**Kick-off: remotely driven bomb disposal robot**

Police and army bomb squads need a tracked robot with a manipulator and cameras, so that nobody has to walk up to a suspect package. They buy by tender. We plan 100 a year.

**Getting there**
- Pass an 810 mm clear doorway. Stripped by its crew without tools, it must pass a 510 mm aisle.
- Load through a van door 1.6 m high. Mass 220 kg.
- Climb stairs of up to 45°, and drive at 4 km/h on paving.
- Work in rain and mud.
- Run for 2 hours at a mean of 300 W, from 24 V.

**Working there**
- Hold 11 kg at least 1.25 m ahead of its own foremost point.
- Grip objects up to 250 mm wide with 200 N.
- Give the operator a view from at least 1.7 m above the ground.
- Stop and hold its load if the radio link or the drive power fails.

**What it must mate with**
- Squads own accessory clamps that fit a 76.2 mm square section.
- Front accessories have a 31.75 mm square spigot with a 4 mm cross pin.
- Their water disruptor weighs 2.3 kg, has a 26 mm barrel and recoils with 200 J. Its firing line must stay safe until commanded.

**Money**
Build cost is to stay under 45,000 euros, with at most 40,000 euros in all for tooling that serves only this product.

**Who makes it**
We are a builder of special vehicles with our own machining, sheet metal, welding, painting, wiring and assembly. Outside suppliers cover castings, forgings, gears, heat treatment, plastics, rubber, springs, circuit boards and catalogue drives.

The designer's answer:

**What the stairs and the 11 kg decide**

I estimate 227 kg with accessories, so 238 kg loaded. At 45°, with a running resistance of 0.1, the pull is 238 × 9.81 × (0.707 + 0.071) = 1.82 kN. That is 119 N m a side on tracks and 155 N m on tyres.

Stability decides the layout. At 45° a machine tips once its centre of mass is higher than half its base. A plain 381 mm wheelbase allows only 190 mm, which is lower than the hull's top. Pivoting track arms of 406 mm at both ends stretch the base to 1,193 mm.

They also make the reach possible. The loaded arm is about 61 kg, centred 1.34 m ahead of the middle, which moves the whole machine's centre of mass 0.34 m forward. The front axle lies at 0.19 m, the lowered front end wheels at 0.60 m.

**Two widths in one machine**

Tyres are faster and gentler on paving, but make the robot 735 mm wide. A fixed axle out to the wheel hub would still leave 616 mm with the wheels off. So each axle ends flush with its track, and the wheel brings its own spindle. This plugs into the axle, drives through two dogs, and is held by a toggle clamp on an M10 stud. Without wheels the widest points are the roller plugs, at 458 mm.

**A traction drive that fits across the hull**

The hull is 210 mm wide inside. Using the whole 510 mm aisle would give about 260 mm, still too short for a common brushed gearmotor of this power, at about 300 mm. I use a frameless brushless motor in a turned housing, with a short 20:1 planetary reducer and a flat brake. Behind its mounting face it is 141 mm long.

A 2:1 chain makes 40:1 in all. The current limit gives 176 N m a side, against 155 needed. The lasting rating is only 55 N m, so stairs are a short overload. The brake holds 5 × 40 = 200 N m, and standing on 45° takes 140 on tyres. One of 4 N m would hold 160, which is too little in hand on a stair. There are only 3 mm to spare behind it. One motor drives one axle a side, and the main track carries the drive to the other.

**Track arms that turn about the axles**

If an arm pivoted elsewhere, its track would slacken as it swung. Each arm therefore turns on a 70 mm sleeve, with the axle on two tapered roller bearings inside. A self-locking worm gearmotor turns both sleeves of a pair through 60:17 gears. Lifting the front of the hull takes less than 590 N m. The drive is rated at 600, and a clutch slips at 800.

**One gear drum for four joints**

Torso, shoulder, elbow and wrist could each have a bought reducer of its own size. Instead they share one drum, 140 mm across, with two planetary stages of 5:1 and a crossed roller bearing. The wrist's gears are stronger than it needs, but 400 alike sets a year justify the ring gear's broach. The gearmotors differ, and so do the housings round the gears, though shoulder and elbow share one.

With the arm stretched level, the load alone takes 11 × 9.81 × 1.79 = 193 N m at the shoulder, and the arm's own weight about 400 more.

| Joint | Needed, N m (estimate) | Rated | Peak |
|---|---|---|---|
| Shoulder | 590 | 590 | 700 |
| Elbow | 340 | 355 | 420 |
| Wrist pitch | 210 | 210 | 250 |

At the shoulder's peak each output planet's pin carries 700 / 0.03375 / 3 = 6.9 kN, and its needle bearing has a static rating of 16 kN.

The torso is rated at 150 N m. That turns the outstretched, loaded arm uphill on a side slope of about 13°.

**Tubes and brackets**

The accessory clamps fix the arm tubes at 76.2 mm square. With a 4.8 mm wall, and through the holes at the joint, the shoulder's peak bends them with only 29 MPa.

The shoulder bracket is the slender piece: 12 mm plate, 58 mm wide at its neck. The same peak gives 104 MPa there. The raised arm on a 20° side slope bends it sideways with about 160 MPa. That is why this bracket is 7075 aluminium and those of elbow and wrist are 6061.

**Hand, roll and recoil**

Scissor jaws would tilt as they open and push a round object out. I use parallelogram links of 130 mm, which keep the fingers parallel and open them to 297 mm. A screw pushes a nut with 2.7 kN, whose pins work two forked cranks. The jaw force is lowest part-way open, at 226 N before friction.

The hand rolls without end on a slip ring. Its 25 N m hold 11 kg gripped 200 mm off centre, which takes 22. A 150 mm telescope pushes straight ahead without moving three joints. Its actuator gives 500 N, and lifting the load with the whole telescope and gripper takes less than 350.

A rigidly clamped disruptor would send its full kick into the gears. Here the barrel slides in a slit acetal liner, and disc springs set the friction to 1 kN: 1 kN × 0.2 m = 200 J. The controller arms it only while the barrel's line passes within 0.70 m of the shoulder and 0.42 m of the elbow. That keeps the recoil alone within their peaks. The arm's weight adds up to 400 N m at the shoulder, so the controller also sums both for the arm's pose, and arms it only while the sum stays within the peaks. A relay keeps each firing outlet shorted and disconnected until it is fired.

**Eye height against the van door**

A fixed mast with its lens at 1.7 m would stand about 1.8 m high. One longer telescoping stage could meet the brief. I take two of 305 mm for an eye height of 1.90 m, at the price of a second actuator. Each actuator gives 200 N, and the moving mast weighs about 70 N. Pan and tilt have 3 N m each for an estimated 1 N m. The arm camera's servo has 1.5 N m for less than 0.5.

**Plate, bar and block at 100 a year**

A cast hull would need patterns and still need boring. A welded one would have to be bored after welding, as a whole box. I bolt and dowel the hull from laser-cut plate, with 10 mm sides and a 12 mm floor and ends, and two sawn bevel strips. The sleeve and cross-shaft seats in each side are bored in one set-up. Track sprockets, end wheels and axles are turned. Seven 32 mm holes through each end wheel's hub save 2.5 kg in all; if one of the 8 mm bridges between them took a whole 13 kN bump, it would bear 40 MPa. The arm's joint housings are milled from block, with corner radii that suit the cutters, and the torso's is turned from tube. Gears with outside teeth are hobbed and case-hardened; the ring gears are broached. Battery and radio enclosures are folded sheet. Tracks, tyres, rims, chains, bearings, gearmotors, traction motor kits and camera modules are bought.

**Power, cables and rain**

Two 12.8 V, 35 Ah lithium iron phosphate batteries hold 896 Wh, and a mission uses 600. Lead ones cost less, but weigh 11.5 kg each against about 4.5, and the mass overrules the price. Stairs on tyres draw 142 A, at which the built-in protection of a common lithium battery of this size would cut out, so I order a type that passes 160 A for two minutes. The pair needs a 29.2 V lithium charger.

The gears' sun shafts fill the middle of each drum, so the arm's harness loops round the outside in sleeve and conduit. Coiled cords follow the telescope and the mast. The lid seats on metal and squeezes a foam strip from 3 to 2 mm. Axles, pivot sleeves and drum outputs are sealed by lip seals or O-rings.

**Building and opening it**

Floor, pivot drives and electronics come first, then each side with its sleeves, axles and motor. Tracks, deck, lid, arm, mast and batteries follow, and the wheels go on last. The batteries lift out singly, and their plugs are reached from above. Leads to the lid have plugs and slack, so it can be tilted up for access.

**Check against the brief**

- Doorway: met, 735 mm. Aisle: met, 458 mm with the wheels off.
- Van door: met, about 1.45 m at the worst camera tilt.
- Mass: missed, about 227 kg against 220, even with lithium batteries and bored end wheels. The last 7 kg have to be found in hull and track arms, and it has to be worked out how much metal their plates can lose and still bear a hard landing.
- Stairs: to be tested. The torque suffices, but only for short flights, and it has to be worked out how long the motors bear 71 A against a lasting 25, and whether the centre of mass stays below the 596 mm that the stretched base allows; on tyres the batteries give about 142 A through a 125 A fuse, which bears that for minutes.
- Speed: met on tyres, 4.8 km/h; about 3.7 on tracks.
- Two hours: to be tested, with 896 Wh for the 600 of a mission; lead batteries would give less at high current.
- 11 kg at reach: the load sits 1.42 m ahead of the lowered tracks. Holding it is to be tested, as shoulder and wrist have no reserve at their rating; a lighter arm or stronger gearmotors must give them some.
- Opening: met, 297 mm. Grip of 200 N: to be tested with friction.
- View: met, 1.90 m on tyres and 1.87 on tracks.
- Holding on a failure: to be tested. Drives and arm joints have spring brakes or lock themselves; the camera axes rely on gear friction.
- Accessory clamps: not shown. The upper arm's tube is 76.2 mm square, but the initiator case lies over it from 158 to 360 mm from the shoulder. Between the case and the heads of the tube's own screws only about 23 mm stay clear, where a clamp must bridge the harness; on the forearm the electronics box leaves no room for one. The squads have to say how wide their clamps are, and the case has to make way for them.
- Front spigot: missed, unless its pin happens to lie 5 mm from its end. The 32 mm socket has a 4.2 mm pin hole, and its corners are relieved for a sharp spigot; plain ones with a radius of 4.5 mm would stop any spigot rounded by less than 4.1. But the socket is only 10 mm deep. The squads have to say where their spigots have the pin, and its depth and pin hole have to be set to that.
- Disruptor recoil and firing safety: to be tested.
- Rain and mud: to be tested, once the folded boxes of radio and forearm, the initiator case and the arm camera's cases have seals at their seams.
- Cost and tooling: not costed; parts, labour and tooling have to be priced against the 45,000 and 40,000 euros. Shared drums, catalogue drives and a hull without patterns serve them, though the lithium batteries cost more than lead ones.

Some limits of use stay open. The arm can tip the robot, so long reach needs the front track arms down, and side loads need the wheels on. The controller keeps the centre of mass 60 mm inside the footprint. It takes the wheels as off until the operator confirms them after each turn of the key, and crews change wheels only with the key off. On a slope this guard is missed, as the controller can't feel the slope: a tilt sensor has to be worked into the control board's circuit. The model below still lacks the last 7 kg of savings, the spigot's true depth, the tilt sensor, room for the clamps, a reserve at shoulder and wrist, the seals of boxes and cases, the hard stops and the cable guards, and each of them holds up its release. The driven hinges have no hard stops, so the controller must end their travel and keep the links apart. A failed encoder would defeat that, so stops have to be added. Under heavy tilting loads the torso's bearing allows only creeping, and its life there has to be worked out. The outside cable loops can snag, and need guards.

design.py (build123d, millimetres) builds the pieces and their assembly, and ends with product, the parts list, where each made piece names the folder of its shop programs. Part 1 of 7:

FILE: design.py
"""Bomb disposal robot: four tyres, two pairs of track arms, a seven-axis manipulator and a telescoping camera mast."""

import functools
from collections import defaultdict
from contextlib import contextmanager
from math import acos, atan2, cos, degrees, hypot, pi, radians, sin, tan

from build123d import *


# Hull. The robot faces -x, and its left side is -y.
HULL_FRONT, HULL_REAR, HULL_BOTTOM, HULL_TOP, HULL_HALF = -340, 305, 58, 302, 115
SIDE_T, WALL_T, BEVEL, DECK_T, LID_T, DECK_REAR = 10, 12, 60, 12, 8, -175
HULL_INSIDE, DECK_TOP, LID_TOP = HULL_HALF - SIDE_T, HULL_TOP + DECK_T, HULL_TOP + LID_T
DECK_SCREWS_X, LID_SCREWS_X, END_SCREWS_Y = (-280, -240, -200), (-140, -60, 50, 160), (-35, 35)
FLOOR_DOWELS_X = (-165, 165)  # they hold the cross shafts' bushes and drives in line
# The lid seats on metal, and squeezes a foam strip from 3 to 2
LIP_T, SEAL_W, SEAL_T, SEAL_GROOVE = 6, 5, 3, 2
LID_SEAL = (DECK_REAR + 4, HULL_REAR - WALL_T + 3), (-HULL_INSIDE - 3, HULL_INSIDE + 3)
MAST_RING_BORE, MAST_RING_CORD, MAST_RING_SEAT = 36, 3, 2.4
HITCH_Z, HITCH_W, HITCH_H, HITCH_T, HITCH_PITCH = 240, 106, 90, 6, (84, 68)
HITCH_SOCKET, HITCH_SOCKET_T, HITCH_SOCKET_PITCH, HITCH_SHANK = 58, 10, 45, 32

# Running gear. A station is a distance from the middle plane.
WHEELBASE, TYRE_D, TYRE_W, RIM_D, RIM_SEAT_D, RIM_W, TYRE_AT, TYRE_KNOBS = 381, 340, 125, 186, 152, 100, 302, 28
AXLE_X, AXLE_Z, AXLE_D, AXLE_FROM, AXLE_TO = WHEELBASE / 2, TYRE_D / 2, 25, 46.5, 225
# Each axle ends flush with its track, in a socket. The wheel brings its own spindle, whose two dogs drive it
SOCKET_D, SOCKET_FROM, DOG_W, DOG_L, WHEEL_HUB_FROM, WHEEL_HUB_TO = 35, 181, 12, 8, 231, 308
TRACK_ARM, FRONT_ARM_ANGLE, REAR_ARM_ANGLE = 406, -6.5, 17.5
ARMS_DOWN, FRONT_ARMS_UP, REAR_ARMS_UP = -90, 52, 60  # from standing on them until they near the shoulder and the speaker
ARM_PLATE_AT, ARM_PLATE_T, ARM_TRACK_AT, MAIN_TRACK_AT = 126, 10, 159, 204
TRACK_W, TRACK_T, TRACK_PITCH, CLEAT_W, CLEAT_H, LUG_W, LUG_H = 42, 4, 50.8, 30, 7, 12, 10
SPROCKET_D, SPROCKET_TEETH, SPROCKET_DISH, SPROCKET_PCD, HUB_D, HUB_FROM, HUB_TO = 255, 16, 11, 76, 50, 140, 220
END_WHEEL_D, END_WHEEL_WINDOWS, END_WHEEL_BEARINGS_AT = 224, 7, 147
BIG_ROLLER_D, SMALL_ROLLER_D = 100, 78
TOP_ROLLER, LOW_ROLLERS, SPARE_HOLE_RISE, CROSS_ROD = (200, 39.5), ((162, -83), (268, -79)), 28, (315, -25)
TENSION_TRAVEL, JACK_FROM = 12, 75  # a jack screw in the plate's edge moves the top roller along its slot, and takes up 17 of track
PIN_FOOT_D, PIN_FOOT_T, PIN_LENGTH = 36, 5, 31  # a roller's pin stands on a flange inside the roller
# A bar between the wheels carries a road roller, and a top roller whose slot takes up 8 of main track
MAIN_TRAVEL, MAIN_SET, BAR_W, BAR_POSTS_Z = 40, 8, 40, (112, 215)
BAR_AT = ARM_PLATE_AT + MAIN_TRACK_AT - ARM_TRACK_AT
ROD_D, ROD_PCD, WHEEL_PCD = 22, 42, 71.4
# Pivot sleeves with their gears
SLEEVE_D, SLEEVE_TAIL_D, SLEEVE_FLATS, SLEEVE_FROM, SLEEVE_TO, SLEEVE_PCD, SLEEVE_PLAY = 70, 62, 63, 66, 134, 100, 0.5
AXLE_SEAL_AT, AXLE_SEAL = SLEEVE_TO + 0.5, (40, 52, 5)
SLEEVE_RING_BORE, SLEEVE_RING_CORD, SLEEVE_RING_AT, SLEEVE_RING_GROOVE = 66, 2.5, 115, 3.3
SLEEVE_END = 63.8  # leaves the land that DIN 471 wants beyond the circlip's groove
PIVOT_MODULE, PIVOT_TEETH, PINION_TEETH, PIVOT_GEAR_AT, PIVOT_GEAR_W, CROSS_SHAFT_AF = 2.5, 60, 17, 83.2, 20, 22
PIVOT_CENTRES = PIVOT_MODULE * (PIVOT_TEETH + PINION_TEETH) / 2
CROSS_SHAFT_DIP, WORM_CENTRES, WORM_CASE_HALF, PIVOT_STAGE_D, PIVOT_STAGE_TO, LIMITER_TO = 34, 40, 32, 90, 69, 45
CROSS_SHAFT_X, CROSS_SHAFT_Z = AXLE_X - PIVOT_CENTRES * cos(radians(CROSS_SHAFT_DIP)), AXLE_Z - PIVOT_CENTRES * sin(radians(CROSS_SHAFT_DIP))
BEARING_PLATE_AT, BEARING_PLATE_T = 71, 10
PLATE_PCD, PLATE_FOOT_R, PLATE_FEET = 179, 10, ((8, 36), (144, 172), (270,))  # each foot by the angles of its screws
# Traction drives with ISO 08B-1 chains
MOTOR_X, MOTOR_Z, MOTOR_PLATE_AT, MOTOR_PLATE_T, MOTOR_PCD = 57.5, 240, 39, 8, 70
# Behind the motor plate lie a reducer, a frameless brushless motor in its housing, and a brake, which end 3 short of the far wall
REDUCER_D, REDUCER_L, REDUCER_SPIGOT, REDUCER_RATIO, MOTOR_CAN_D, MOTOR_CAN_END, MOTOR_CAN_WALL = 90, 64, 10, 20, 96, -115, 11
STATOR_D, STATOR_BORE, STATOR_STACK, STATOR_L, STATOR_AT, MAGNET_BORE, MAGNET_L, MOTOR_LEADS_AT = 85, 53, 23, 37, -84, 40, 25, -93
ROTOR_END_D, ROTOR_NOSE, BRAKE_D, BRAKE_L, BRAKE_PCD = 12, 16, 84, 26, 76
MOTOR_SPACERS, MOTOR_SPACER_D, TIE_BAR = ((40, -45), (24, 45), (-48, 40)), 24, (-30, 46)
MOTOR_SWING = (-0.5, 3.2)  # degrees about the first spacer's screw; the others run in slots, which takes up 7 of chain
CHAIN_PITCH, CHAIN_LINKS, MOTOR_TEETH, AXLE_TEETH, CHAIN_AT, CHAIN_W, MOTOR_HUB = 12.7, 42, 12, 24, 58, 17, (50, 78)

# Arm. Angles run from +x over the top.
TORSO_X, SHOULDER_X, SHOULDER_Z = -256, -345, 470
UPPER_ARM, ELBOW_CRANK, FOREARM = 460, 102, 355
UPPER_ARM_ANGLE, FOREARM_ANGLE, WRIST_ANGLE = 74, 199, 234
ARM_TUBE, ARM_WALL, TUBE_R = 76.2, 4.8, 4  # the 3-inch square section that accessory clamps fit
ARM_SPIGOT, NECK_END, SPIGOT_END, SPIGOT_SCREWS = ARM_TUBE - 2 * ARM_WALL - 0.3, 85, 145, (100, 130)
UPPER_TUBE_END, FOREARM_TUBE_END, PLUG_LENGTH, PLUG_PITCH = 425, 280, 60, (36, 44)
BRACKET_T, BRACKET_R = 12, 47
BRACKET_AT = ARM_TUBE / 2 + BRACKET_T
TORSO_PLATE_Z, TORSO_PLATE_T, NECK_D, NECK_PCD, TORSO_SCREWS_X, TORSO_DOWELS_X = 378, 20, 100, 84, (-324, -290, -256), (-346, -226)
# The shoulder's bracket: a round head on an upright, and a low foot whose three M10 screws keep it shut to 250 N m sideways
SHOULDER_HEAD_R, UPRIGHT_X, BRACKET_FOOT_TO = 38, (-14, 48), 128
# A conduit loops from a fitting on the torso to one on the upper arm; each fitting sits in a block
CONDUIT_BLOCK_T, CONDUIT_AXIS_H, CONDUIT_FOOT_T, CONDUIT_SCREWS_X, CONDUIT_D, CONDUIT_L = 14, 16, 8, (-17, 17), 13, 300
CONDUIT_LUG, CONDUIT_LUG_TURN, CONDUIT_LUG_H, CONDUIT_Z, CONDUIT_RISE = (19, -27), 22, 69, 429, 40  # the torso's block hangs on a lug
ARM_CONDUIT, ARM_CONDUIT_TURN = (109, 4), -12
DRUM_D, DRUM_HALF, DRUM_BORE, DRUM_PCD, COVER_T, OUTPUT_D, OUTPUT_PCD, OUTPUT_PILOT = 140, 38, 120, 130, 8, 70, 52, 30
# Two planetary stages of 5:1 in each drum
MODULE, SUN_TEETH, PLANET_TEETH, RING_TEETH, SUN_W = 1.5, 18, 27, 72, 18
# The output planets are ground over size, which leaves their needles 0.007 to 0.028 of play on the m6 pins
PLANET_W, PLANET_BORE, PLANET_PIN, FIRST_PLANET_W, FIRST_PLANET_BORE, FIRST_PIN, THRUST_T = 18, 20.03, 16, 11, 16, 12, 1
ORBIT, STAGE = MODULE * (SUN_TEETH + PLANET_TEETH) / 2, 1 + RING_TEETH / SUN_TEETH
MOTOR_FACE, RING_FROM, FIRST_STAGE_AT, CARRIER_AT, SECOND_STAGE_AT, OUTPUT_FROM, OUTPUT_BEARING_AT = -49, -43, -39.9, -27.7, -12.1, 7, 23
FIRST_SUN_AT, SECOND_SUN_TO, CARRIER_T, COVER_FACE, OUTPUT_SEAL_D = CARRIER_AT - 0.5 - SUN_W, OUTPUT_FROM - 0.3, 8, RING_FROM + 1.8, 95
LOCK_RING_D, LOCK_RING_AT, LOCK_PITCH, LOCK_SLOT, OUTPUT_SEAL_W = 80, OUTPUT_BEARING_AT + 13, 1.5, 3, 8
# The output planets' pins lie in the carrier and in a cheek on its three legs; each bears 6.9 kN at the shoulder's peak
CAGE_D, CAGE_BORE, CHEEK_T, CHEEK_PCD, LEGS_END = 98, 68, 6, 82, OUTPUT_FROM - PLANET_W - 2 * THRUST_T - 0.2
GEARMOTOR_PCD, RETAINER_PCD, RETAINER_T, DRUM_SPIGOT = 50, 110, 5, DRUM_BORE - 0.14
RETAINER_NIP = 0.15  # the output bearing's split outer ring stands this proud of its seat, so that the retainer clamps it

# Telescope: x runs from the wrist axis to the fingers, y to the left, z up.
BODY_W, BODY_H, BODY_DROP, BODY_FROM, BODY_TO, THIN_WALL = 80, 100, 8, 75, 485, 3
WRIST_SPIGOT_END, WRIST_SCREWS, WRIST_SCREW_Y = 150, (95, 135), 22
SLIDE_W, SLIDE_H, SLIDE_FROM, SLIDE_TO, EXTENSION = 70, 90, 175, 466, 150
LINING_AT, LINING_L = 454, 14  # the slide's guide lies inside the body's mouth
NOSE_FROM, NOSE_TO, NOSE_TIP_R, NOSE_ARC, ROLL_HEAD, ROLL_HEAD_R = 486, 515, 32, 75, 66, 22
NOSE_RELIEF = 0.3  # the nose bears only on the head of the roll housing
COLLAR_GRIP, GUIDE_T, COLLAR_LIP, SLIDER_HEAD, SLIDER_SCREW = 14, 8, 3, 20, 9
SLIDE_PLAY = 0.25  # a side; guides and sliders are milled to suit each lot of tube, as gauged after welding and anodising
RAM_FROM, RAM_Y, RAM_Z = 180, 26, 62
ROLL_FROM, ROLL_TO, ROLL_BEARINGS, ROLL_SCREWS, ROLL_CAP_PCD = 412, 504, (423, 491), (429, 441), 64
ROLL_TEETH, ROLL_PINION_TEETH, ROLL_GEAR_AT, ROLL_PLATE_AT, ROLL_MOTOR = 48, 17, 399, 378, (12.5, -30)  # module 1
ROLL_PINION_W, ROLL_JOURNAL_D, ROLL_JOURNAL_L = 13, 11.96, 8.5  # the pinion's nose runs in a bush in the roll housing
ROLL_WAY, ROLL_GLAND = (-24.5, 25), (-24.5, (SLIDE_TO + NOSE_FROM) / 2)  # the wires' bore, and the gland that seals it
ROLL_POSTS, SLIP_RING_SCREW_ANGLE = ((-24, -42), (24, 26), (-26, -18)), 138
POD_BASE_Z, POD_X, POD_Y, POD_Z, LAMP_H, TOOL_TIP = 50, 440, -12, 152, 42, 712
TOOL_FROM, TOOL_TO, TOOL_OUT, TOOL_TOP, TOOL_H, BARREL_Y, BARREL_Z, BARREL_D, SADDLE_FROM = 110, 265, 125, 14, 63, 112, 118, 26, 200
LINER_D, LINER_SLIT, CLAMP_SPRING_T, POD_TILT_Z = 30, 3, 0.9, 72

# Arm camera, about the top of its post: a frame and cover round the tilt servo, and the camera's case on a trunnion beside them
POD_XS, POD_YS, POD_H, POD_R, POD_EDGE_R, POD_WALL, POD_SEAM_Y, POD_FRAME_TO = (-73, 30), (-10, 60), 113, 6, 4, 2.5, 4, 13
POD_BEARING_AT, POD_TRUNNION_PCD, POD_GLAND, SERVO_ZS = 3, 24, (-46, 22), (26, 86)
POD_RING_T, POD_LIP_D = 4, 30  # the bearing lies between the frame's lip and a ring under the servo's face
EYE_XS, EYE_YS, EYE_ZS, EYE_COVER_T, EYE_WALL, EYE_GLANDS_Z, EYE_LAMP_X = (-25, 68), (-66, -14), (45, 100), 3, 6, (62, 83), -15

# Gripper
PALM_FROM, PALM_TO, PALM_W, PALM_H, PALM_FLOOR = 530, 606, 124, 54, 12
INNER_PIVOT, LINK_OFFSET, LINK, LINK_T, FINGER = (578, 29), (-30, 25), 130, 6, 150
LINK_SHUT, LINK_OPEN, NUT_PIN_Y, GRIP_LEAD = -9, 81, 10, 1.5
CRANK_AF, CRANK_HOLE_AF, CRANK_HALF, CRANK_JOURNAL_D, CRANK_BUSH = 14, 14.15, 18.8, 19.95, (20, 23, 8)  # hexagon shafts turn the drive links
FORK_ANGLE, FORK_ARM = (LINK_SHUT + LINK_OPEN) / 2, INNER_PIVOT[1] - NUT_PIN_Y

# Mast and camera head
MAST_X, MAST_Y, MAST_STROKE, MAST_SIZES = 236, -44, 305, (55, 45, 35)
FOOT_X, FOOT_Y, FOOT_SIZE, FOOT_TOP, FOOT_T = 234, -58, 100, 498, 8
OUTER_TOP, MIDDLE_FROM, MIDDLE_TOP, INNER_FROM, INNER_TOP, HEAD_PLATE_T = 886, 360, 914, 430, 1022, 10
LOWER_RAM, UPPER_RAM, HEAD_PLATE_SCREWS = (8, -47), (54, 0), ((-59, 35), (-59, -45))
FOOT_LUG_Y, FOOT_LUG_Z, FOOT_LUG_T = -84, 385, 12
PAN_SIZE, PAN_TOP, PAN_ANGLE, SEAT_T, TRUNNION_H, TRUNNION_PCD, HEAD_MOTOR_PITCH = 60, 1180, 10, 14, 11, 34, 36
PAN_LIP, PAN_CAP_T = 2.5, 24  # the pan bearing lies between the cap's lip and a ring on the gearmotor's nose
YOKE_T, TILT_X, TILT_Z = 8, 35, 1310
CAMERA_W, CAMERA_H, CAMERA_FROM, CAMERA_TO, CAMERA_DROP = 90, 100, -81, 46, 17
RADIO_X, RADIO_Y, RADIO_Z, RADIO_DEPTH, RADIO_W, RADIO_H, SHEET_T = 356, 0, 563, 110, 236, 184, 2

# Battery pack
BATTERY_L, BATTERY_W, BATTERY_H, PACK_FROM, PACK_TO = 157, 196, 130, DECK_REAR, 172  # two BCI U1 cases on their sides
PACK_X = (PACK_FROM + PACK_TO) / 2
TERMINAL_Y, TERMINAL_Z, LUG_T, MAIN_FUSE_T, FUSE_BUSH_D, FUSE_COLLAR_T, WASHER_M6_T = 62, 90, 1, 10, 7.5, 2, 1.6
LINK_PIN, PLUG_LEAD, PLUG_HANDLE = (30, 8, 16.5), (26, 0, 22), 130  # all three plugs are worked from the top of the gap
PAD_T, PAD_SEAT, STRAP_TRAVEL = 5, 3.5, 5  # foam pads and slots in the straps take up the cases' tolerance
TRAY_HALF, TRAY_H, COVER_HALF, COVER_FROM, COVER_TO, COVER_H, LATCH_X, STRAPS_X = 102, 36, 105, -159, 113, 109.5, -11, (-167, 140)

# Boards. A # in a net's name stands for its channel.
BOARD_L, BOARD_W, BOARD_T, BOARD_PITCH, STANDOFF = 108, 84, 1.6, (100, 60), 6
MOTOR_PINS = ["MA#", "MB#", "GND", "+3V3", "POS#", "BRAKE#"]
TRUNK_PINS = ["+24V", "+24V", "GND", "GND", "VIN", "TOOLS", "CANH", "CANL", "VIDEO", "SCREEN"]
CAMERA_PINS, LAMP_PINS = ["+12V", "GND", "COMMAND", "VIDEO", "SCREEN"], ["LAMP", "GND"]
SWITCH_PINS, FLOOR_PINS = ["VBAT", "KEY", "TOOL_FEED", "TOOLS"], ["VBAT", "COIL", "GND", "CANH", "CANL", "GND"]
RADIO_PINS, STOP_PINS = ["+12V", "GND", "TX", "RX", "VIDEO_OUT", "GND"], ["KEY", "STOP"]
TOOL_PINS = ["TOOL1", "RETURN", "TOOL2", "RETURN", "TOOL3", "RETURN"]
CHANNEL_PLUGS = [(14.5 * (k - 2.5), 35.5) for k in range(5)]
DRIVER_PLUGS = {**{f"J{n}": at for n, at in enumerate(CHANNEL_PLUGS, 1)}, "J6": (37, 35.5), "J7": (34, -35.5), "J8": (-22, -36), "J9": (-37, -36)}
CONTROL_PLUGS = {"J1": (0, 35), "J2": (34, -36), "J3": (49, 8), "J4": (28, 35.5), "J5": (-28, 35.5), "J6": (-47.5, 4), "J7": (-28, -36)}
# The boards' carrier sways 1 on its rubber mounts in a jolt of 5 g, and stays 5 from all that turns
DRIVER_X, CONTROL_X, CARRIER_Y, CARRIER_Z, CARRIER_POSTS = 161, 245.5, 9.5, 207, [(164, -38), (238, -38), (238, 44), (164, 44)]

# Sockets, switches and leads
DECK_SOCKET, LID_SOCKET, TETHER_POST, KEY_SWITCHES = (-207, -92), (262, 56), (192, 66), ((276, 88), (240, 88))
PACK_SOCKETS, CHARGE_SOCKET = {"Plus": (PACK_X, 80), "Minus": (PACK_X, -80)}, (54, 150)
BOX_X, BOX_L, BOX_W, BOX_H, BOX_GLAND_Z, BOX_GLAND_Y = 160, 116, 94, 61.6, 44.5, 11.5
CORD_FROM, CORD_TO, CORD_Y, CORD_Z, CORD_TAB, PAN_GLAND_Z, LAMP_LEAD_AT = 254, 382, -22, 80, 21, 1090, 24

TIGHT = 0.02  # a ball bearing's seat, or a pin's hole, is this much under size
SLIP = 0.02  # a dowel is tight in one piece, and the holes of the others are reamed this much larger
PITCH = {3: 0.5, 4: 0.7, 5: 0.8, 6: 1, 8: 1.25, 10: 1.5, 12: 1.75}
CLINCH_HOLE = {3: 4.2, 4: 5.4}
CLEARANCE = {3: 3.4, 4: 4.5, 5: 5.5, 6: 6.6, 8: 9, 10: 11}
CAP, BUTTON, SUNK, HEX, GRUB = "ISO4762", "ISO7380", "ISO10642", "ISO4017", "ISO4026"  # cap screws are of class 12.9, the others A2-70
PX, NX, PY, NY, UP, DOWN = (1, 0, 0), (-1, 0, 0), (0, 1, 0), (0, -1, 0), (0, 0, 1), (0, 0, -1)


# ---------------------------------------------------------------- Features

hole_table, drilling = [], [True]


def piece(build):
    """Builds a piece once and gives it its table of holes. With drilled=False it gives the piece before drilling."""
    @functools.cache
    def built(*sizes, drilled=True):
        hole_table.clear()
        drilling[0] = drilled
        part = build(*sizes)
        part.holes = list(hole_table)
        return part
    return built


def grid(xs, ys, zs):
    """Points at every x, y and z given."""
    xs, ys, zs = (v if isinstance(v, (tuple, list)) else (v,) for v in (xs, ys, zs))
    return [(x, y, z) for x in xs for y in ys for z in zs]


def both(half, middle=0):
    return middle - half, middle + half


def inset(limits, by):
    return limits[0] + by, limits[1] - by


def level(points, z):
    return [(p[0], p[1], z) for p in points]


def bolt_circle(count, diameter, z, start=0, centre=(0, 0)):
    turns = [radians(start + 360 * k / count) for k in range(count)]
    return [(centre[0] + diameter / 2 * cos(t), centre[1] + diameter / 2 * sin(t), z) for t in turns]


def block(xs, ys, zs, radius=0, along=Axis.Z, mode=Mode.ADD):
    """A box between limits, with its edges along one axis rounded."""
    (x0, x1), (y0, y1), (z0, z1) = sorted(xs), sorted(ys), sorted(zs)
    box = Solid.make_box(x1 - x0, y1 - y0, z1 - z0, Plane((x0, y0, z0)))
    add(box.fillet(radius, box.edges().filter_by(along)) if radius else box, mode=mode)


def boss(points, diameter, length, way=UP, mode=Mode.ADD):
    add([Solid.make_cylinder(diameter / 2, length, Plane(p, z_dir=way)) for p in points], mode=mode)


def turned(*corners, on=Plane.XY, mode=Mode.ADD):
    """Revolves an outline of (diameter, z) corners. A third number chamfers that corner."""
    plain, outline = [Vector(c[0] / 2, c[1]) for c in corners], []
    for k, corner in enumerate(corners):
        neighbours = plain[k - 1], plain[(k + 1) % len(plain)]
        outline += [plain[k] + (n - plain[k]).normalized() * corner[2] for n in neighbours] if len(corner) > 2 else [plain[k]]
    section = Face(Wire.make_polygon([on.from_local_coords((p.X, 0, p.Y)) for p in outline]))
    revolve(section, Axis(on.origin, on.z_dir), mode=mode)


def pad(outline, z0, z1, mode=Mode.ADD):
    extrude(Pos(0, 0, z0) * outline, z1 - z0, dir=UP, mode=mode)


def hole(points, way, outline, **sizes):
    hole_table.extend(dict(at=tuple(p), way=tuple(way), **sizes) for p in points)
    if drilling[0] and points:
        cutter = Solid.revolve(Face(Wire.make_polygon([(d / 2, 0, z) for d, z in [(0, 0), *outline]])), 360, Axis.Z)
        add([Plane(p, z_dir=way).location * cutter for p in points], mode=Mode.SUBTRACT)


def drill(points, d, depth, way=DOWN):
    """Drilled through holes."""
    hole(points, way, [(d, 0), (d, depth), (0, depth)], d=d, depth=depth, through=True)


def ream(points, d, depth, way=DOWN, through=True, beyond=1, stock=0.2):
    """Reamed holes. A blind one is drilled beyond its depth."""
    pilot, drilled = d - stock, depth + beyond * (not through)
    end = [(0, depth)] if through else [*dict.fromkeys([(pilot, depth), (pilot, drilled)]), (0, drilled + 0.3 * pilot)]
    hole(points, way, [(d, 0), (d, depth), *end], d=pilot, depth=drilled, ream=d, length=depth, through=through)


def clear(points, screw, depth, way=DOWN, sunk=False, counterbore=0):
    """Clearance holes for a screw: plain, countersunk or counterbored."""
    d, sizes = CLEARANCE[screw], {}
    mouth = [(d, 0)]
    if sunk:
        sizes = dict(sink=round(2.24 * screw, 2))
        mouth = [(sizes["sink"], 0), (d, (sizes["sink"] - d) / 2)]
    if counterbore:
        sizes = dict(bore=1.5 * screw + 2, length=counterbore)
        mouth = [(sizes["bore"], 0), (sizes["bore"], counterbore), (d, counterbore)]
    hole(points, way, [*mouth, (d, depth), (0, depth)], d=d, depth=depth, through=True, **sizes)


def tap(points, d, depth, way=DOWN, through=False, pitch=None):
    """Tapped holes. A blind one is drilled three pitches deeper than its thread."""
    pitch = pitch or PITCH[d]
    core, drilled = round(d - pitch + 0.01, 1), depth if through else depth + 3 * pitch
    end = [(0, depth)] if through else [(core, depth), (core, drilled), (0, drilled + 0.3 * core)]
    hole(points, way, [(d, 0), (d, depth), *end], d=core, depth=drilled, tap=d, pitch=pitch, length=depth, through=through)


def stud(point, d, length, way=DOWN, pitch=None):
    """An outside thread."""
    hole_table.append(dict(at=point, way=way, tap=d, pitch=pitch or PITCH[d], length=length, male=True))
    boss([point], d, length, way)


def screw_heads(points, d, way):
    """The socket heads of a bought unit's own screws."""
    for face in (Plane(p, z_dir=way) for p in points):
        turned((0, 0), (d, 0), (d, 0.3 * d, 0.15 * d), (0, 0.3 * d), on=face)
        extrude(face.offset(0.1 * d) * hexagon(0.35 * d), 0.2 * d, dir=way, mode=Mode.SUBTRACT)


def round_seam(d, z, on=Plane.XY):
    """Where two parts of a bought unit's round case meet."""
    turned((d - 1.2, z), (d + 1, z - 1.1), (d + 1, z + 1.1), on=on, mode=Mode.SUBTRACT)


def lathe_thread(d, pitch, z0, z1, **side):
    """A thread on a turned face round z, male or female."""
    hole_table.append(dict(at=(0, 0, z0), way=UP, tap=d, pitch=pitch, length=z1 - z0, **side))


def wrap(*circles, grow=0):
    """The face inside a band laid anticlockwise round (x, y, radius) circles. A negative radius presses on the band from outside."""
    circles, runs, edges = [(Vector(x, y), r + grow) for x, y, r in circles], [], []
    for (a, ra), (b, rb) in zip(circles, circles[1:] + circles[:1]):
        runs.append(atan2((b - a).Y, (b - a).X) - acos((ra - rb) / (b - a).length))
    on = lambda k, turn: circles[k % len(circles)][0] + Vector(cos(turn), sin(turn)) * circles[k % len(circles)][1]
    for k, turn in enumerate(runs):
        sweep = (turn - runs[k - 1]) % (2 * pi) - 2 * pi * (circles[k][1] < 0)
        edges += [Edge.make_three_point_arc(on(k, runs[k - 1]), on(k, turn - sweep / 2), on(k, turn)), Edge.make_line(on(k, turn), on(k + 1, turn))]
    return Face(Wire(edges))


def spaced(face, count, first):
    """Places at even steps round a face from the point first, with x along its edge and y inward."""
    path = face.outer_wire()
    start, places = path.param_at_point(first), []
    for k in range(count):
        at, along = path.position_at((start + k / count) % 1), path.tangent_at((start + k / count) % 1)
        inward = face.is_inside(at + Vector(-along.Y, along.X))
        places.append(Location(at, (0, 0, degrees(atan2(along.Y, along.X)) + 180 * (not inward))))
    return places


def gear_outline(module, teeth, backlash=0.12, addendum=1, dedendum=1.25):
    """Involute teeth of 20 degrees, one of them on +x."""
    pitch = module * teeth / 2
    base, root, tip = pitch * cos(radians(20)), pitch - dedendum * module, pitch + addendum * module
    involute = lambda r: tan(acos(min(base / r, 1))) - acos(min(base / r, 1))
    half = lambda r: (pi * module / 2 - backlash) / (2 * pitch) + involute(pitch) - involute(r)
    at = lambda r, k, side: Vector(r, 0).rotate(Axis.Z, 360 * k / teeth + side * degrees(half(r)))
    foot, edges = max(base, root), []
    for k in range(teeth):
        for side in (-1, 1):
            edges.append(Edge.make_three_point_arc(at(foot, k, side), at(0.6 * foot + 0.4 * tip, k, side), at(tip, k, side)))
            if foot > root:
                edges.append(Edge.make_line(at(root, k, side), at(foot, k, side)))
        edges += [Edge.make_line(at(tip, k, -1), at(tip, k, 1)), Edge.make_line(at(root, k, 1), at(root, k + 1, -1))]
    return Face(Wire(edges))


def flatted(d, across, flats=2):
    """A round with one flat on +y, or two."""
    with BuildSketch(mode=Mode.PRIVATE) as section:
        Circle(d / 2)
        with Locations((0, 0 if flats == 2 else (across - d) / 2 - 1)):
            Rectangle(2 * d, across + 2 * (flats == 1), mode=Mode.INTERSECT)
    return section.sketch


def keyway(d, width, z0, z1, side=1):
    """A hub's keyway on that side of x, to DIN 6885."""
    block((0, side * (d / 2 + {4: 1.8, 6: 2.8, 8: 3.3, 10: 3.3}[width])), both(width / 2), (z0, z1), mode=Mode.SUBTRACT)


def keyseat(shaft, station, length, side=1):
    """A shaft's keyseat on that side of x."""
    width, _, depth = KEYS[shaft]
    with BuildSketch(Plane.YZ.offset(side * (shaft / 2 - depth)), mode=Mode.PRIVATE) as seat:
        with Locations((0, station)):
            SlotOverall(length, width, rotation=90)
    extrude(seat.sketch, depth + 1, dir=(side, 0, 0), mode=Mode.SUBTRACT)


def slot(start, end, screw, z0, z1):
    """A slot in which a screw moves from one point to the other."""
    pad(wrap(*[(p[0], p[1], CLEARANCE[screw] / 2) for p in (start, end)]), z0, z1, Mode.SUBTRACT)


def box_tube(width, height, wall, z0, z1):
    block(both(width / 2), both(height / 2), (z0, z1), TUBE_R)
    block(both(width / 2 - wall), both(height / 2 - wall), (z0, z1), max(TUBE_R - wall, 0), mode=Mode.SUBTRACT)


def channel(xs, half, height, thickness):
    """Sheet folded up on both sides, with an inside radius of SHEET_T."""
    block(xs, both(half), (0, 2 * height), SHEET_T + thickness, Axis.X)
    block(xs, both(half - thickness), (thickness, 3 * height), SHEET_T, Axis.X, Mode.SUBTRACT)
    block(xs, both(half), (height, 2 * height), mode=Mode.SUBTRACT)


def round_about(width, height, zs):
    """The middle of each of a tube's four faces, with the way in."""
    return [(grid(width / 2, 0, zs), NX), (grid(-width / 2, 0, zs), PX), (grid(0, height / 2, zs), NY), (grid(0, -height / 2, zs), PY)]


# ---------------------------------------------------------------- Standard parts

BEARINGS = {"32005": (25, 47, 15), "6004": (20, 42, 12), "6002": (15, 32, 9), "3202": (15, 35, 15.9), "6808": (40, 52, 7), "RB7013": (70, 100, 13)}
KEYS = {AXLE_D: (8, 7, 4), SOCKET_D: (10, 8, 5)}  # DIN 6885: width, height, and depth in the shaft


def hexagon(across_flats):
    return Face(Wire.make_polygon(bolt_circle(6, across_flats / cos(pi / 6), 0)))


@piece
def make_screw(kind, d, length):
    head = {3: 5.5, 4: 7, 5: 8.5, 6: 10, 8: 13, 10: 16}[d]
    dome = {3: 5.7, 4: 7.6, 5: 9.5, 6: 10.5, 8: 14, 10: 17.5}[d]
    key = {3: 2.5, 4: 3, 5: 4, 6: 5, 8: 6, 10: 8}[d] if kind == CAP else d / 2 if kind == GRUB else {3: 2, 4: 2.5, 5: 3, 6: 4, 8: 5, 10: 6}[d]
    top = {CAP: [(d, 0), (head, 0), (head, d), (0, d)], BUTTON: [(d, 0), (dome, 0), (0.92 * dome, 0.22 * d), (0.8 * d, 0.55 * d), (0, 0.55 * d)],
           SUNK: [(d, -0.62 * d), (2.24 * d, 0), (0, 0)]}.get(kind, [(d, 0), (0, 0)])
    with BuildPart() as screw:
        turned((0, -length), (d, -length, 0.1 * d), *top)
        if kind == HEX:
            pad(hexagon(head), 0, 0.66 * d)
        else:
            pad(hexagon(key), top[-1][1] - 0.4 * d, top[-1][1], Mode.SUBTRACT)
    return screw.part


@piece
def make_ring(bore, outside, length, flange=0, flange_t=0):
    """A washer, spacer, seal or bush from z = 0 up; a flange lies below."""
    with BuildPart() as ring:
        turned((bore, -flange_t), *([(flange, -flange_t), (flange, 0)] if flange else []), (outside, 0), (outside, length), (bore, length))
    return ring.part


@piece
def make_circlip(groove, outside, thickness):
    with BuildPart() as clip:
        turned((groove, 0), (outside, 0), (outside, thickness), (groove, thickness))
        block((-outside, 0), both(1.5), (0, thickness), mode=Mode.SUBTRACT)
    return clip.part


def make_bearing(size, outer):
    bore, outside, width = BEARINGS[size]
    race = bore + 0.32 * (outside - bore)
    return make_ring(race + 0.5, outside, width) if outer else make_ring(bore, race, width)


@piece
def make_dowel(d, length):
    with BuildPart() as dowel:
        turned((0, 0), (d, 0, 0.1 * d), (d, length, 0.1 * d), (0, length))
    return dowel.part


@piece
def make_key(length, form="A", shaft=AXLE_D):
    """DIN 6885, as it lies in its shaft. Form B has square ends and bears over its whole length."""
    width, height, depth = KEYS[shaft]
    with BuildPart() as key:
        with BuildSketch(Plane.YZ.offset(shaft / 2 - depth)):
            (SlotOverall if form == "A" else Rectangle)(length, width, rotation=90)
        extrude(amount=height)
    return key.part


@piece
def make_nut(d, across_flats, height):
    with BuildPart() as nut:
        pad(hexagon(across_flats), 0, height)
        tap([(0, 0, height)], d, height, through=True, pitch=PITCH[d] if d < 12 else 1.5)
    return nut.part


@piece
def make_clinch_nut(d, outside):
    with BuildPart() as nut:
        turned((d, -0.9), (CLINCH_HOLE[d], -0.9), (CLINCH_HOLE[d], 0), (outside, 0), (outside, d / 2), (d, d / 2))
    return nut.part


@piece
def make_o_ring(bore, cord):
    with BuildPart() as ring:
        Torus((bore + cord) / 2, cord / 2)
    return ring.part


# ---------------------------------------------------------------- Hull

# A bevel strip joins the floor to each end wall. Corners are (x, z), from the top front round to the top rear.
BELLY = [(HULL_FRONT, HULL_TOP), (HULL_FRONT, HULL_BOTTOM + BEVEL), (HULL_FRONT + BEVEL, HULL_BOTTOM),
         (HULL_REAR - BEVEL, HULL_BOTTOM), (HULL_REAR, HULL_BOTTOM + BEVEL), (HULL_REAR, HULL_TOP)]
FLOOR_SCREWS_X, END_SCREWS_Z = (-255, -135, -15, 105, 225), (135, 205, 275)
BEVEL_SCREWS = ((24, 42), (42, 24))
SIDE_SCREWS = ([(x, HULL_BOTTOM + WALL_T / 2) for x in FLOOR_SCREWS_X]
               + [(x, z) for x in (HULL_FRONT + WALL_T / 2, HULL_REAR - WALL_T / 2) for z in END_SCREWS_Z])
SIDE_BEVEL_SCREWS = [(x, HULL_BOTTOM + up) for inward, up in BEVEL_SCREWS for x in (HULL_FRONT + inward, HULL_REAR - inward)]
DECK_SCREWS = grid(DECK_SCREWS_X, both(HULL_HALF - SIDE_T / 2), DECK_T) + grid(HULL_FRONT + WALL_T / 2, END_SCREWS_Y, DECK_T)
LID_SCREWS = grid(LID_SCREWS_X, both(HULL_HALF - 4), LID_T) + grid(HULL_REAR - 5, END_SCREWS_Y, LID_T)
LIP_SCREWS = grid(DECK_REAR - 5, (-80, -30, 30, 80), 0)
MID_ROLLER_Z, ROAD_ROLLER_Z = AXLE_Z + (SPROCKET_D - BIG_ROLLER_D) / 2 + MAIN_SET, AXLE_Z - (SPROCKET_D - SMALL_ROLLER_D) / 2
PLATE_SCREWS = [bolt_circle(1, PLATE_PCD, 0, angle)[0][:2] for foot in PLATE_FEET for angle in foot]
PLATE_DOWELS = [bolt_circle(1, PLATE_PCD, 0, sum(foot) / 2)[0][:2] for foot in PLATE_FEET[:2]]
PIVOT_FEET = grid(both(30), both(22), 0)
FOOT_SCREWS = [(299.5, -100), (299.5, -70), (283, 12), (236, 12), (186, 12)]
TRAY_SCREWS = grid(PACK_X, (-62, -10, 10, 62), 0)
HITCH_BOLTS, HITCH_SCREWS = grid(both(HITCH_PITCH[0] / 2), both(HITCH_PITCH[1] / 2), HITCH_T), grid(both(HITCH_SOCKET_PITCH / 2), both(HITCH_SOCKET_PITCH / 2), 0)
DRIVE_CAMERA_AT, DRIVE_LAMP_AT = (-316, 79), (-308, -76)


def by_axle(end, spots, z):
    """Points given inward and upward from an axle; end is -1 in front and 1 behind."""
    return [(end * (AXLE_X - inward), AXLE_Z + up, z) for inward, up in spots]


def by_motor(end, z, swing=0):
    """A traction drive's screws, with the drive swung so far about the first."""
    pivot = Vector(MOTOR_SPACERS[0])
    spots = [pivot + (Vector(spot) - pivot).rotate(Axis.Z, -swing) for spot in MOTOR_SPACERS]
    return [(end * (MOTOR_X - spot.X), MOTOR_Z + spot.Y, z) for spot in spots]


def seal_frame(xs, ys):
    """The path of a foam strip, inside those limits."""
    length, width = xs[1] - xs[0], ys[1] - ys[0]
    with BuildSketch(mode=Mode.PRIVATE) as strip:
        with Locations((sum(xs) / 2, sum(ys) / 2)):
            RectangleRounded(length, width, SEAL_W + 0.5)
            RectangleRounded(length - 2 * SEAL_W, width - 2 * SEAL_W, 0.5, mode=Mode.SUBTRACT)
    return strip.sketch


@piece
def make_seal(xs, ys):
    with BuildPart() as seal:
        pad(seal_frame(xs, ys), SEAL_GROOVE - SEAL_T, SEAL_GROOVE)
    return seal.part


@piece
def make_deck_lip():
    with BuildPart() as lip:  # the seat of the lid's front edge
        block((DECK_REAR - 10, DECK_REAR + 12), both(HULL_INSIDE - 0.1), (0, LIP_T))
        clear(level(LIP_SCREWS, LIP_T), 4, LIP_T)
    return lip.part


@piece
def make_hull_side(driven_end):
    top = SIDE_T / 2
    with BuildPart() as side:
        with BuildSketch():
            Polygon(*BELLY, align=None)
            with Locations(*grid(both(AXLE_X), AXLE_Z, 0)):
                Circle(SLEEVE_D / 2 + 4, mode=Mode.SUBTRACT)
        extrude(amount=top, both=True)
        ream(grid(both(CROSS_SHAFT_X), CROSS_SHAFT_Z, top), 24, SIDE_T)
        clear(level(SIDE_SCREWS, top), 6, SIDE_T)
        clear(level(SIDE_BEVEL_SCREWS, top), 4, SIDE_T)
        clear(by_axle(-1, PLATE_SCREWS, top) + by_axle(1, PLATE_SCREWS, top) + by_motor(driven_end, top)[:1] + grid(0, BAR_POSTS_Z, top), 8, SIDE_T)
        for slack, taut in zip(*(by_motor(driven_end, 0, swing)[1:] for swing in MOTOR_SWING)):
            slot(slack, taut, 8, -top, top)
        ream(grid(FLOOR_DOWELS_X, HULL_BOTTOM + WALL_T / 2, top), 5 + SLIP, SIDE_T)
        ream(by_axle(-1, PLATE_DOWELS, top) + by_axle(1, PLATE_DOWELS, top), 8, SIDE_T)
        tap(grid(DECK_SCREWS_X, HULL_TOP, 0), 5, 15, NY)
        tap(grid(LID_SCREWS_X, HULL_TOP, driven_end * (top - 4)), 4, 10, NY)
    return side.part


@piece
def make_hull_floor():
    with BuildPart() as floor:
        block((HULL_FRONT + BEVEL, HULL_REAR - BEVEL), both(HULL_INSIDE), (0, WALL_T))
        for side in (-1, 1):
            tap(grid(FLOOR_SCREWS_X, side * HULL_INSIDE, WALL_T / 2), 6, 17, (0, -side, 0))
            ream(grid(FLOOR_DOWELS_X, side * HULL_INSIDE, WALL_T / 2), 5, 10, (0, -side, 0), through=False, beyond=0)
            clear([(x + side * CROSS_SHAFT_X, y, 0) for x, y, _ in PIVOT_FEET], 8, WALL_T, UP, sunk=True)
        tap(level(CARRIER_POSTS + TRACTION_DRIVER_SCREWS + PIVOT_DRIVER_SCREWS + CONTACTOR_SCREWS + FUSE_SCREWS, WALL_T), 4, 7.5)
        clip_holes("Hull floor")
    return floor.part


@piece
def make_hull_end(name):
    with BuildPart() as end:
        block((0, WALL_T), both(HULL_INSIDE), (HULL_BOTTOM + BEVEL, HULL_TOP))
        for side in (-1, 1):
            tap(grid(WALL_T / 2, side * HULL_INSIDE, END_SCREWS_Z), 6, 17, (0, -side, 0))
        if name == "Hull front":
            tap(grid(WALL_T / 2, END_SCREWS_Y, HULL_TOP), 5, 15)
            for spots, d in ((HITCH_BOLTS, 8), (HITCH_SCREWS, 5)):
                tap([(0, y, HITCH_Z + z) for y, z, _ in spots], d, WALL_T, PX, through=True)
        else:
            tap(grid(WALL_T - 5, END_SCREWS_Y, HULL_TOP), 4, 10)
            tap([(WALL_T, *CHARGE_SOCKET)], 20, WALL_T, NX, through=True, pitch=1.5)
            clip_holes(name)
    return end.part


@piece
def make_hull_bevel():
    with BuildPart() as bevel:
        with BuildSketch():
            Polygon((0, BEVEL), (BEVEL, 0), (BEVEL, WALL_T), (WALL_T, BEVEL), align=None)
        extrude(amount=HULL_INSIDE, both=True)
        for side in (-1, 1):
            tap(level(BEVEL_SCREWS, side * HULL_INSIDE), 4, 12, (0, 0, -side))
    return bevel.part


@piece
def make_deck():
    with BuildPart() as deck:
        block((HULL_FRONT, DECK_REAR), both(HULL_HALF), (0, DECK_T), 2)
        boss([(TORSO_X, 0, 0)], DRUM_BORE, DECK_T, mode=Mode.SUBTRACT)
        clear(DECK_SCREWS + bolt_circle(12, DRUM_PCD, DECK_T, 15, (TORSO_X, 0)), 5, DECK_T)
        for x, y in (DRIVE_CAMERA_AT, DRIVE_LAMP_AT):
            clear(grid(x, both(12, y), DECK_T), 4, DECK_T)
            drill([(x + 10, y, DECK_T)], 8, DECK_T)
        tap(LIP_SCREWS, 4, 7.5, UP)
        tap([(*DECK_SOCKET, DECK_T)], 20, DECK_T, through=True, pitch=1.5)
    return deck.part


@piece
def make_hull_lid():
    with BuildPart() as lid:
        block((DECK_REAR + 0.5, HULL_REAR), both(HULL_HALF), (0, LID_T), 2)
        pad(seal_frame(*LID_SEAL), 0, SEAL_GROOVE, Mode.SUBTRACT)
        boss([(MAST_X, MAST_Y, LID_T)], MAST_RING_BORE + 2 * MAST_RING_CORD, MAST_RING_SEAT, DOWN, Mode.SUBTRACT)
        clear(LID_SCREWS, 4, LID_T)
        tap([(*TETHER_POST, LID_T)], 8, LID_T, through=True)
        tap(level(FOOT_SCREWS + TRAY_SCREWS, LID_T), 5, LID_T, through=True)
        tap(level([LID_SOCKET, *KEY_SWITCHES], LID_T), 20, LID_T, through=True, pitch=1.5)
        tap(level(PACK_SOCKETS.values(), LID_T), 16, LID_T, through=True, pitch=1.5)
        boss([(MAST_X, MAST_Y, 0)], 32, LID_T, mode=Mode.SUBTRACT)
        clip_holes("Hull lid", LID_T)
    return lid.part


@piece
def make_hitch_plate():
    with BuildPart() as plate:
        block(both(HITCH_W / 2), both(HITCH_H / 2), (0, HITCH_T), 6)
        clear(HITCH_BOLTS, 8, HITCH_T)
        clear(level(HITCH_SCREWS, HITCH_T), 5, HITCH_T)
    return plate.part


@piece
def make_hitch_socket():
    """A shallow seat for an accessory's 1 1/4-inch square spigot, which brings its own 4 mm pin."""
    with BuildPart() as seat:
        block(both(HITCH_SOCKET / 2), both(HITCH_SOCKET / 2), (0, HITCH_SOCKET_T), 5)
        block(both(HITCH_SHANK / 2), both(HITCH_SHANK / 2), (0, HITCH_SOCKET_T), 4.5, mode=Mode.SUBTRACT)
        boss(grid(both(HITCH_SHANK / 2 - 3), both(HITCH_SHANK / 2 - 3), 0), 9, HITCH_SOCKET_T, mode=Mode.SUBTRACT)  # frees a sharp spigot's corners
        clear(level(HITCH_SCREWS, HITCH_SOCKET_T), 5, HITCH_SOCKET_T)
        for points, way in round_about(HITCH_SOCKET, HITCH_SOCKET, HITCH_SOCKET_T / 2)[:2]:
            drill(points, 4.2, (HITCH_SOCKET - HITCH_SHANK) / 2, way)
    return seat.part


# ---------------------------------------------------------------- Track-arm pivots and axles

@piece
def make_bearing_plate():
    """Straddles the pivot gear on three feet, which lie flat on the hull's side. Of a 13 kN bump, each dowel takes 130 MPa in plain shear."""
    top = HULL_INSIDE - BEARING_PLATE_AT
    with BuildPart() as plate:
        pad(wrap(*[(x, y, PLATE_FOOT_R) for x, y in PLATE_SCREWS]), 0, BEARING_PLATE_T)
        with BuildSketch():
            for start, end in PLATE_FEET[:2]:
                SlotArc(Edge.make_circle(PLATE_PCD / 2, start_angle=start, end_angle=end), 2 * PLATE_FOOT_R)
            with Locations(PLATE_SCREWS[-1]):
                Circle(PLATE_FOOT_R)
        extrude(amount=top)
        boss([(0, 0, 0)], SLEEVE_TAIL_D + 8, BEARING_PLATE_T, mode=Mode.SUBTRACT)
        tap(level(PLATE_SCREWS, top), 8, 17)
        ream(level(PLATE_DOWELS, top), 8 + SLIP, 11, through=False)
    return plate.part


SLEEVE_FLANGE_AT = HULL_HALF + 3 + SLEEVE_PLAY
ARM_DOWELS = bolt_circle(2, SLEEVE_PCD, 0, 90)  # they take the track arm's torque from the sleeve's flange


@piece
def make_pivot_sleeve():
    journal, tail, flange_at, groove_at = SLEEVE_D - 0.06, SLEEVE_TAIL_D - 0.06, SLEEVE_FLANGE_AT, BEARING_PLATE_AT - 2 - SLEEVE_PLAY
    (ring_from, ring_to), nose = both(SLEEVE_RING_GROOVE / 2, SLEEVE_RING_AT), AXLE_SEAL_AT + AXLE_SEAL[2]
    with BuildPart() as sleeve:
        turned((47 - TIGHT, SLEEVE_END, 0.5), (tail, SLEEVE_END, 0.5), (tail, groove_at), (59, groove_at), (59, groove_at + 2.15), (tail, groove_at + 2.15),
               (tail, PIVOT_GEAR_AT), (journal, PIVOT_GEAR_AT, 0.5), (journal, ring_from), (SLEEVE_RING_BORE, ring_from), (SLEEVE_RING_BORE, ring_to),
               (journal, ring_to), (journal, flange_at), (118, flange_at, 0.5), (118, ARM_PLATE_AT, 0.5), (journal, ARM_PLATE_AT), (journal, nose, 1),
               (AXLE_SEAL[1], nose, 0.5), (AXLE_SEAL[1], AXLE_SEAL_AT), (47 - TIGHT, AXLE_SEAL_AT, 0.5), (47 - TIGHT, SLEEVE_TO - 15), (42, SLEEVE_TO - 15),
               (42, SLEEVE_FROM + 15), (47 - TIGHT, SLEEVE_FROM + 15))
        for side in (-1, 1):
            block(both(30), (side * SLEEVE_FLATS / 2, side * 40), (PIVOT_GEAR_AT, PIVOT_GEAR_AT + PIVOT_GEAR_W), mode=Mode.SUBTRACT)
        tap(bolt_circle(6, SLEEVE_PCD, ARM_PLATE_AT), 8, ARM_PLATE_AT - flange_at, through=True)
        ream(level(ARM_DOWELS, ARM_PLATE_AT), 8 - TIGHT, ARM_PLATE_AT - flange_at)
    return sleeve.part


@piece
def make_pivot_gear():
    with BuildPart() as gear:
        pad(gear_outline(PIVOT_MODULE, PIVOT_TEETH, 0.2), *both(PIVOT_GEAR_W / 2))
        pad(flatted(SLEEVE_D + 0.1, SLEEVE_FLATS + 0.1), *both(PIVOT_GEAR_W / 2), Mode.SUBTRACT)
        drill(bolt_circle(8, 106, PIVOT_GEAR_W / 2), 20, PIVOT_GEAR_W)
    return gear.part

@piece
def make_pivot_pinion():
    with BuildPart() as pinion:
        pad(gear_outline(PIVOT_MODULE, PINION_TEETH, 0.2), 0, PIVOT_GEAR_W)
        boss([(0, 0, 0)], 35, 12, DOWN)
        pad(hexagon(CROSS_SHAFT_AF + 0.2), -12, PIVOT_GEAR_W, Mode.SUBTRACT)
        tap([(0, 17.5, -6)], 5, 7, NY, through=True)
    return pinion.part


@piece
def make_cross_shaft():
    shoulder = PIVOT_GEAR_AT + PIVOT_GEAR_W
    with BuildPart() as shaft:
        turned((0, -HULL_HALF), (19.95, -HULL_HALF, 1), (19.95, HULL_HALF, 1), (0, HULL_HALF))
        pad(hexagon(CROSS_SHAFT_AF), -shoulder, shoulder)
    return shaft.part


@piece
def make_pivot_gearmotor(hand):
    """A size 40 worm stage, with its wheel's friction clutch on one side, and a 5:1 planetary output stage on the side of that hand."""
    foot = HULL_BOTTOM + WALL_T - CROSS_SHAFT_Z
    with BuildPart() as motor:
        block(both(42), both(WORM_CASE_HALF), (foot, WORM_CENTRES + 32), 6, Axis.Y)
        boss([(42, 0, WORM_CENTRES)], 63, 128, PX)
        turned((0, -LIMITER_TO), (56, -LIMITER_TO, 1), (56, 0), (80, 0), (80, WORM_CASE_HALF), (PIVOT_STAGE_D, WORM_CASE_HALF),
               (PIVOT_STAGE_D, PIVOT_STAGE_TO, 2), (0, PIVOT_STAGE_TO), on=Plane((0, 0, 0), z_dir=(0, hand, 0)))
        boss([(0, -PIVOT_STAGE_TO, 0)], 40.1, 2 * PIVOT_STAGE_TO, PY, Mode.SUBTRACT)
        boss([(0, -10.1, 0)], 66, 20.2, PY, Mode.SUBTRACT)
        tap(level(PIVOT_FEET, foot), 8, 16, UP)
    return motor.part


@piece
def make_pivot_output():
    with BuildPart() as output:
        boss([(0, 0, -PIVOT_STAGE_TO)], 40, PIVOT_STAGE_TO + LIMITER_TO)
        boss([(0, 0, -10)], 64, 20)
        pad(hexagon(CROSS_SHAFT_AF + 0.2), -PIVOT_STAGE_TO, LIMITER_TO, Mode.SUBTRACT)
    return output.part


CHAIN_KEY, SPROCKET_KEY, WHEEL_KEY = (56, 26), (160, 36), (268, 50)  # station and length of each keyseat


@piece
def make_axle():
    seat = SOCKET_D - 0.05
    with BuildPart() as axle:
        turned((0, AXLE_FROM), (AXLE_D, AXLE_FROM, 0.5), (AXLE_D, SLEEVE_TO), (31, SLEEVE_TO), (31, AXLE_SEAL_AT), (AXLE_SEAL[0], AXLE_SEAL_AT, 0.8),
               (AXLE_SEAL[0], HUB_FROM), (seat, HUB_FROM), (seat, HUB_TO), (33, HUB_TO), (33, HUB_TO + 1.6), (seat, HUB_TO + 1.6), (seat, AXLE_TO, 0.5),
               (AXLE_D, AXLE_TO, 1), (AXLE_D, SOCKET_FROM), (0, SOCKET_FROM))
        for side in (-1, 1):  # two keys share the chain's torque, with 180 MPa at the drive's peak
            keyseat(AXLE_D, *CHAIN_KEY, side)
        keyseat(SOCKET_D, *SPROCKET_KEY)
        block(both(DOG_W / 2), both(SOCKET_D), (AXLE_TO - DOG_L - 0.5, AXLE_TO), mode=Mode.SUBTRACT)
        tap([(0, 0, AXLE_FROM)], 10, 20, UP)
        tap([(0, 0, SOCKET_FROM)], 10, 20)
    return axle.part


@piece
def make_wheel_spindle():
    start, end, collar = SOCKET_FROM + 1, WHEEL_HUB_TO - 1, SOCKET_D - 2.5
    with BuildPart() as spindle:  # hollow for the release's stud
        turned((11, start), (AXLE_D - 0.06, start, 1.5), (AXLE_D - 0.06, AXLE_TO), (collar, AXLE_TO), (collar, WHEEL_HUB_FROM),
               (AXLE_D + 0.05, WHEEL_HUB_FROM), (AXLE_D + 0.05, end, 1), (11, end))
        with BuildSketch(Plane.XY.offset(AXLE_TO)):
            Circle(collar / 2)
            Circle(10, mode=Mode.SUBTRACT)
            Rectangle(DOG_W - 0.2, SOCKET_D, mode=Mode.INTERSECT)
        extrude(amount=-DOG_L)
        boss(grid(both(DOG_W / 2 + 4.4), both(10.5), start), 9, AXLE_TO - start, mode=Mode.SUBTRACT)  # flutes free the dogs' flanks, and take up grit
        keyseat(AXLE_D, *WHEEL_KEY)
    return spindle.part


@piece
def make_motor_plate():
    top = MOTOR_PLATE_T / 2
    with BuildPart() as plate:
        pad(wrap(*[(x, y, MOTOR_SPACER_D / 2) for x, y in MOTOR_SPACERS], (-25, -25, 16)), -top, top)
        boss([(0, 0, -top)], 50.3, MOTOR_PLATE_T, mode=Mode.SUBTRACT)
        tap(level(MOTOR_SPACERS, top), 8, MOTOR_PLATE_T, through=True)
        tap([(*TIE_BAR, top)], 4, MOTOR_PLATE_T, through=True)
        clear(bolt_circle(4, MOTOR_PCD, -top, 45), 5, MOTOR_PLATE_T, UP, sunk=True)
    return plate.part


MOTOR_CAN_FLOOR = MOTOR_CAN_END + MOTOR_CAN_WALL


def motor_can_screws(d):
    return round_about(d, d, REDUCER_SPIGOT / 2 - REDUCER_L)


def rotor_end_hole():
    return flatted(ROTOR_END_D + 0.05, ROTOR_END_D - 0.9, 1)


@piece
def make_traction_reducer():
    step = REDUCER_SPIGOT - REDUCER_L
    with BuildPart() as case:
        turned((0, -REDUCER_L), (STATOR_D, -REDUCER_L, 0.8), (STATOR_D, step + 2), (REDUCER_D, step + 2), (REDUCER_D, 0, 2), (50, 0), (50, 3), (0, 3))
        shaft_seat(19)
        turned((0, -REDUCER_L), (20.1, -REDUCER_L), (20.1, step - 0.1), (26.2, step - 0.1), (26.2, step + 9.1), (10.2, step + 9.1), (10.2, -20), (0, -20), mode=Mode.SUBTRACT)
        tap(bolt_circle(4, MOTOR_PCD, 0, 45), 5, 14)
        for points, way in motor_can_screws(STATOR_D):
            tap(points, 4, 9, way)
    return case.part


@piece
def make_reducer_input():
    step = REDUCER_SPIGOT - REDUCER_L
    with BuildPart() as sun:
        turned((0, -REDUCER_L), (20, -REDUCER_L), (20, step), (26, step), (26, step + 9), (10, step + 9), (10, -20.5), (0, -20.5))
        pad(rotor_end_hole(), -REDUCER_L, ROTOR_NOSE + 1 - REDUCER_L, Mode.SUBTRACT)
    return sun.part


@piece
def make_traction_motor_housing():
    mouth, seat, bore = REDUCER_SPIGOT + 2 - REDUCER_L, STATOR_AT - STATOR_STACK / 2, STATOR_D + 0.1
    with BuildPart() as housing:
        turned((28, MOTOR_CAN_END), (MOTOR_CAN_D, MOTOR_CAN_END, 1), (MOTOR_CAN_D, mouth, 1), (bore, mouth, 0.5), (bore, seat), (STATOR_D - 3, seat),
               (STATOR_D - 3, MOTOR_CAN_FLOOR), (32 - TIGHT, MOTOR_CAN_FLOOR, 0.5), (32 - TIGHT, MOTOR_CAN_FLOOR - 9), (28, MOTOR_CAN_FLOOR - 9))
        for points, way in motor_can_screws(MOTOR_CAN_D):
            clear(points, 4, 6, way, sunk=True)
        drill([(0, -MOTOR_CAN_D / 2, MOTOR_LEADS_AT)], 20, 9, PY)
        tap(bolt_circle(3, BRAKE_PCD, MOTOR_CAN_END, 90), 4, MOTOR_CAN_WALL, UP, through=True)
    return housing.part


@piece
def make_traction_stator():
    (a, b), (c, d), heads = both(STATOR_STACK / 2), both(STATOR_L / 2), STATOR_D - 5
    with BuildPart() as stator:
        turned((STATOR_BORE, c), (heads, c, 2), (heads, a), (STATOR_D, a), (STATOR_D, b), (heads, b), (heads, d, 2), (STATOR_BORE, d))
    return stator.part


@piece
def make_traction_rotor_shaft():
    tail, neck, nose, (seat_from, seat_to) = MOTOR_CAN_END - 20, MOTOR_CAN_END - 1, ROTOR_NOSE - REDUCER_L, both(MAGNET_L / 2, STATOR_AT)
    shoulder, seat = -REDUCER_L - 0.3, MAGNET_BORE - 0.06
    with BuildPart() as shaft:
        turned((0, tail), (ROTOR_END_D, tail, 0.5), (ROTOR_END_D, neck), (15, neck, 0.5), (15, MOTOR_CAN_FLOOR), (19, MOTOR_CAN_FLOOR), (19, seat_from - 3),
               (MAGNET_BORE + 4, seat_from - 3, 0.5), (MAGNET_BORE + 4, seat_from), (seat, seat_from), (seat, seat_to, 0.8), (18, seat_to), (18, shoulder),
               (ROTOR_END_D, shoulder), (ROTOR_END_D, nose, 0.5), (0, nose))
        for ends in ((tail, neck), (shoulder, nose)):
            block(both(ROTOR_END_D), (ROTOR_END_D / 2 - 1, ROTOR_END_D), ends, mode=Mode.SUBTRACT)
    return shaft.part


@piece
def make_traction_brake():
    with BuildPart() as brake:
        turned((22, 0), (BRAKE_D, 0), (BRAKE_D, -4), (BRAKE_PCD - 8, -4), (BRAKE_PCD - 8, -BRAKE_L, 1), (22, -BRAKE_L), (22, -10.2), (63, -10.2), (63, -5.8), (22, -5.8))
        clear(bolt_circle(3, BRAKE_PCD, 0, 90), 4, 4)
    return brake.part
